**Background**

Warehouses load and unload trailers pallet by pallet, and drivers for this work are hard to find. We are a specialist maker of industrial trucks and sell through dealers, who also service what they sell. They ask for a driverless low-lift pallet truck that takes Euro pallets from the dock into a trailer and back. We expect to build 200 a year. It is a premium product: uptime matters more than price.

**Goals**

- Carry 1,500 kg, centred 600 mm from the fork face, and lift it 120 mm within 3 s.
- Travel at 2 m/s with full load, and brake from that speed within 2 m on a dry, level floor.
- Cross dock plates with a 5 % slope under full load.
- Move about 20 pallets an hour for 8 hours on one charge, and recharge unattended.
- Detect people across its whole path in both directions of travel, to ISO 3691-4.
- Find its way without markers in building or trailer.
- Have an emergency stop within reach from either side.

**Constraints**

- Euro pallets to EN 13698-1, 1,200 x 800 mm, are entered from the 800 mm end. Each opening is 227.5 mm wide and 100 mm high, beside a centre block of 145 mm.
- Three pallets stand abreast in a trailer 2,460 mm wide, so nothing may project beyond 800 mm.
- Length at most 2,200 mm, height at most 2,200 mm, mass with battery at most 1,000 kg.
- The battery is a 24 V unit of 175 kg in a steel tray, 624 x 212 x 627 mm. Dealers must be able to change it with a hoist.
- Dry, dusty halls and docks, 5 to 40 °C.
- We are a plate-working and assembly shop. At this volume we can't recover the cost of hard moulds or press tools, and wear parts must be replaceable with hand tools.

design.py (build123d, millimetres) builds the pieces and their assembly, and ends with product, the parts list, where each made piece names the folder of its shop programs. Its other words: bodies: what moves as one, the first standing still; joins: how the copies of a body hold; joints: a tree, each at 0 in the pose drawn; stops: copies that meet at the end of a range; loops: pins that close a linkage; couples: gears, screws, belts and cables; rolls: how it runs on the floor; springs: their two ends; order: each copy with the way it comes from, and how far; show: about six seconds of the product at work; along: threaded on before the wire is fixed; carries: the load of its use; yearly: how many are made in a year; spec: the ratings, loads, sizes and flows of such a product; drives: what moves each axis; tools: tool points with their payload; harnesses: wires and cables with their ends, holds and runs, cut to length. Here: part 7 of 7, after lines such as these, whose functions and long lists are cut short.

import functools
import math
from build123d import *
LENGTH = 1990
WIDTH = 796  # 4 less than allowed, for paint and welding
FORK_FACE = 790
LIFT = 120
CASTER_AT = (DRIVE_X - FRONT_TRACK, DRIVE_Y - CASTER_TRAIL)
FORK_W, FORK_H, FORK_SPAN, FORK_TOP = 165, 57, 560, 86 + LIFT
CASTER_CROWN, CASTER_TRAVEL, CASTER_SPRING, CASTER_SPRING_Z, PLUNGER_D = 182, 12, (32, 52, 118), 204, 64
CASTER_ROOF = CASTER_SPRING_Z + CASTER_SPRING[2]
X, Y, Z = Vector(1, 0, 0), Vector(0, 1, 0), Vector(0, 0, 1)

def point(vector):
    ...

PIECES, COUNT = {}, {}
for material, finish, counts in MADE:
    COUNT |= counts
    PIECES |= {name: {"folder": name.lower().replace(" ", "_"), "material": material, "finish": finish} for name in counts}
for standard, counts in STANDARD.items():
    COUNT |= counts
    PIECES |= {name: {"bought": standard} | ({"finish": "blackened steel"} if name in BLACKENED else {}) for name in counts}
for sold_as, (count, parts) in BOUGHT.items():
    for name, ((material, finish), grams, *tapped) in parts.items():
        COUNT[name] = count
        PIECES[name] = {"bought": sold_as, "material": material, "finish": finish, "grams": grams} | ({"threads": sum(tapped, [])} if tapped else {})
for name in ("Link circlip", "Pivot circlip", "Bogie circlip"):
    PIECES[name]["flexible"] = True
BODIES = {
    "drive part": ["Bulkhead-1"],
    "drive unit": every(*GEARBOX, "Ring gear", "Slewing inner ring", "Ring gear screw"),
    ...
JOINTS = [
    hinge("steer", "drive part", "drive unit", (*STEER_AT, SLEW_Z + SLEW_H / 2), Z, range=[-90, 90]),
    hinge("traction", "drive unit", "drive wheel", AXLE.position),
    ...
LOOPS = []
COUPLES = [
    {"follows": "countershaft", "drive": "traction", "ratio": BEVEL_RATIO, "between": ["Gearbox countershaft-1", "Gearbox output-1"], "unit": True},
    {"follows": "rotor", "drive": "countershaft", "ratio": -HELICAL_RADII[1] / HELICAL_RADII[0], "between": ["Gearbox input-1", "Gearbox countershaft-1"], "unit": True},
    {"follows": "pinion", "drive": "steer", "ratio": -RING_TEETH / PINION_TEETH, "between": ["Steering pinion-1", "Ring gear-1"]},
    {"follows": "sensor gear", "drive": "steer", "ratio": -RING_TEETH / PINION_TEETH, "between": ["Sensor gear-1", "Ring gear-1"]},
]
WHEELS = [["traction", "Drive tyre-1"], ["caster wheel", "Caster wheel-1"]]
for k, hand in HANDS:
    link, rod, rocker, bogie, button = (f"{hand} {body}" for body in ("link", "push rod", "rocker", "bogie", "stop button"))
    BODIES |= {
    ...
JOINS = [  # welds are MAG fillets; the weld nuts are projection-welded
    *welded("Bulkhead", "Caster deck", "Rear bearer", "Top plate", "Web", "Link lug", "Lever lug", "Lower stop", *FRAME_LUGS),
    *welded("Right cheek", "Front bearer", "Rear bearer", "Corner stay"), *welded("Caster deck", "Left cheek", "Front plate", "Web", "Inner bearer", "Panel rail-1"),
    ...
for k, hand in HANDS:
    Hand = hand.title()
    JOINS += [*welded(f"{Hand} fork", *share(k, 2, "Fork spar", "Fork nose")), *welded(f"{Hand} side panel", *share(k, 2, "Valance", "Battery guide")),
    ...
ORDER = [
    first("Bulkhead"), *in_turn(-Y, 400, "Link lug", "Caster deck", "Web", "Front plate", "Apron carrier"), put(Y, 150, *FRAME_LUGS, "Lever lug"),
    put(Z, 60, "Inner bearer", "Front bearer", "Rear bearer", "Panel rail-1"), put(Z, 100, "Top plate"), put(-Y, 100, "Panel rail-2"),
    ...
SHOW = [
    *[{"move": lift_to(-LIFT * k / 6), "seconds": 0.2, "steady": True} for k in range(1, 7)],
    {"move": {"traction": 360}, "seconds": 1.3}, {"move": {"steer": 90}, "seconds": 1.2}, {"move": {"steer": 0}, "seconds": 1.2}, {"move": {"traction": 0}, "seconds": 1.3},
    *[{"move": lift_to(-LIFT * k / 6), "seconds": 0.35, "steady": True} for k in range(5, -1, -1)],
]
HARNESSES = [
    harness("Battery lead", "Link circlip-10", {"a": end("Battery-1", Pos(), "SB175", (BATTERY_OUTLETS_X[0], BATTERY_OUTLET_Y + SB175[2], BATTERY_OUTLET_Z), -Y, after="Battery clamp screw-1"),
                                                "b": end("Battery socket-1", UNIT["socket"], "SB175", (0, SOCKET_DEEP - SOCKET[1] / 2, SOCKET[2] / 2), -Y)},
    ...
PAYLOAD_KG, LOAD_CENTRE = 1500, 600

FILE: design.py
product = {
    "name": "Autonomous low-lift pallet truck, 1.5 t",
    "yearly": 200,
    "pieces": PIECES,
    "bodies": BODIES,
    "joins": JOINS,
    "joints": JOINTS,
    "loops": LOOPS,
    "couples": COUPLES,
    "stops": [{"joint": "lift", "at": 0, "between": ["Cylinder rod-1", "Cylinder barrel-1"]}, {"joint": "lift", "at": -LIFT, "between": ["Front wall-1", "Lower stop-1"]},
              {"joint": "lid", "at": 0, "between": ["Battery lid-1", "Left side panel-1"]}, {"joint": "lid", "at": 90, "between": ["Hinge moving leaf-1", "Back wall-1"]},
              *[{"joint": "caster spring", "at": at, "between": ["Caster plunger-1", "Caster housing-1"]} for at in (0, CASTER_TRAVEL)]],
    "springs": [{"copy": "Caster spring-1", "from": ["caster plunger", [*CASTER_AT, CASTER_SPRING_Z]], "to": ["drive part", [*CASTER_AT, CASTER_ROOF]]}],
    "rolls": {"along": point(Y), "wheels": WHEELS, "driven_by": "traction"},
    "drives": [{"joint": "traction", "by": ["Traction stator-1", "Traction rotor-1"], "rated": 160, "peak": 450, "speed": 996, "brake": True, "with": "steer"},
               {"joint": "steer", "by": ["Steering motor-1", "Steering shaft-1"], "rated": 130, "peak": 200, "speed": 75},
               {"joint": "lift", "by": ["Cylinder barrel-1", "Cylinder rod-1"], "rated": 21000, "peak": 29000, "speed": 50,
                "brake": True}],  # the power pack's check valve holds the load, and weight lowers it
    "tools": [{"on": "Left fork-1", "at": [0, FORK_FACE + LOAD_CENTRE, FORK_TOP], "payload_kg": PAYLOAD_KG}],
    "carries": [{"on": ["Left fork-1", "Right fork-1"], "newtons": round(9.81 * PAYLOAD_KG)}],
    "order": ORDER,
    "show": SHOW,
    "harnesses": HARNESSES,
    "spec": {"size": [WIDTH, LENGTH, None], "grams": 865000, "volts": 24, "run_hours": 8},
}
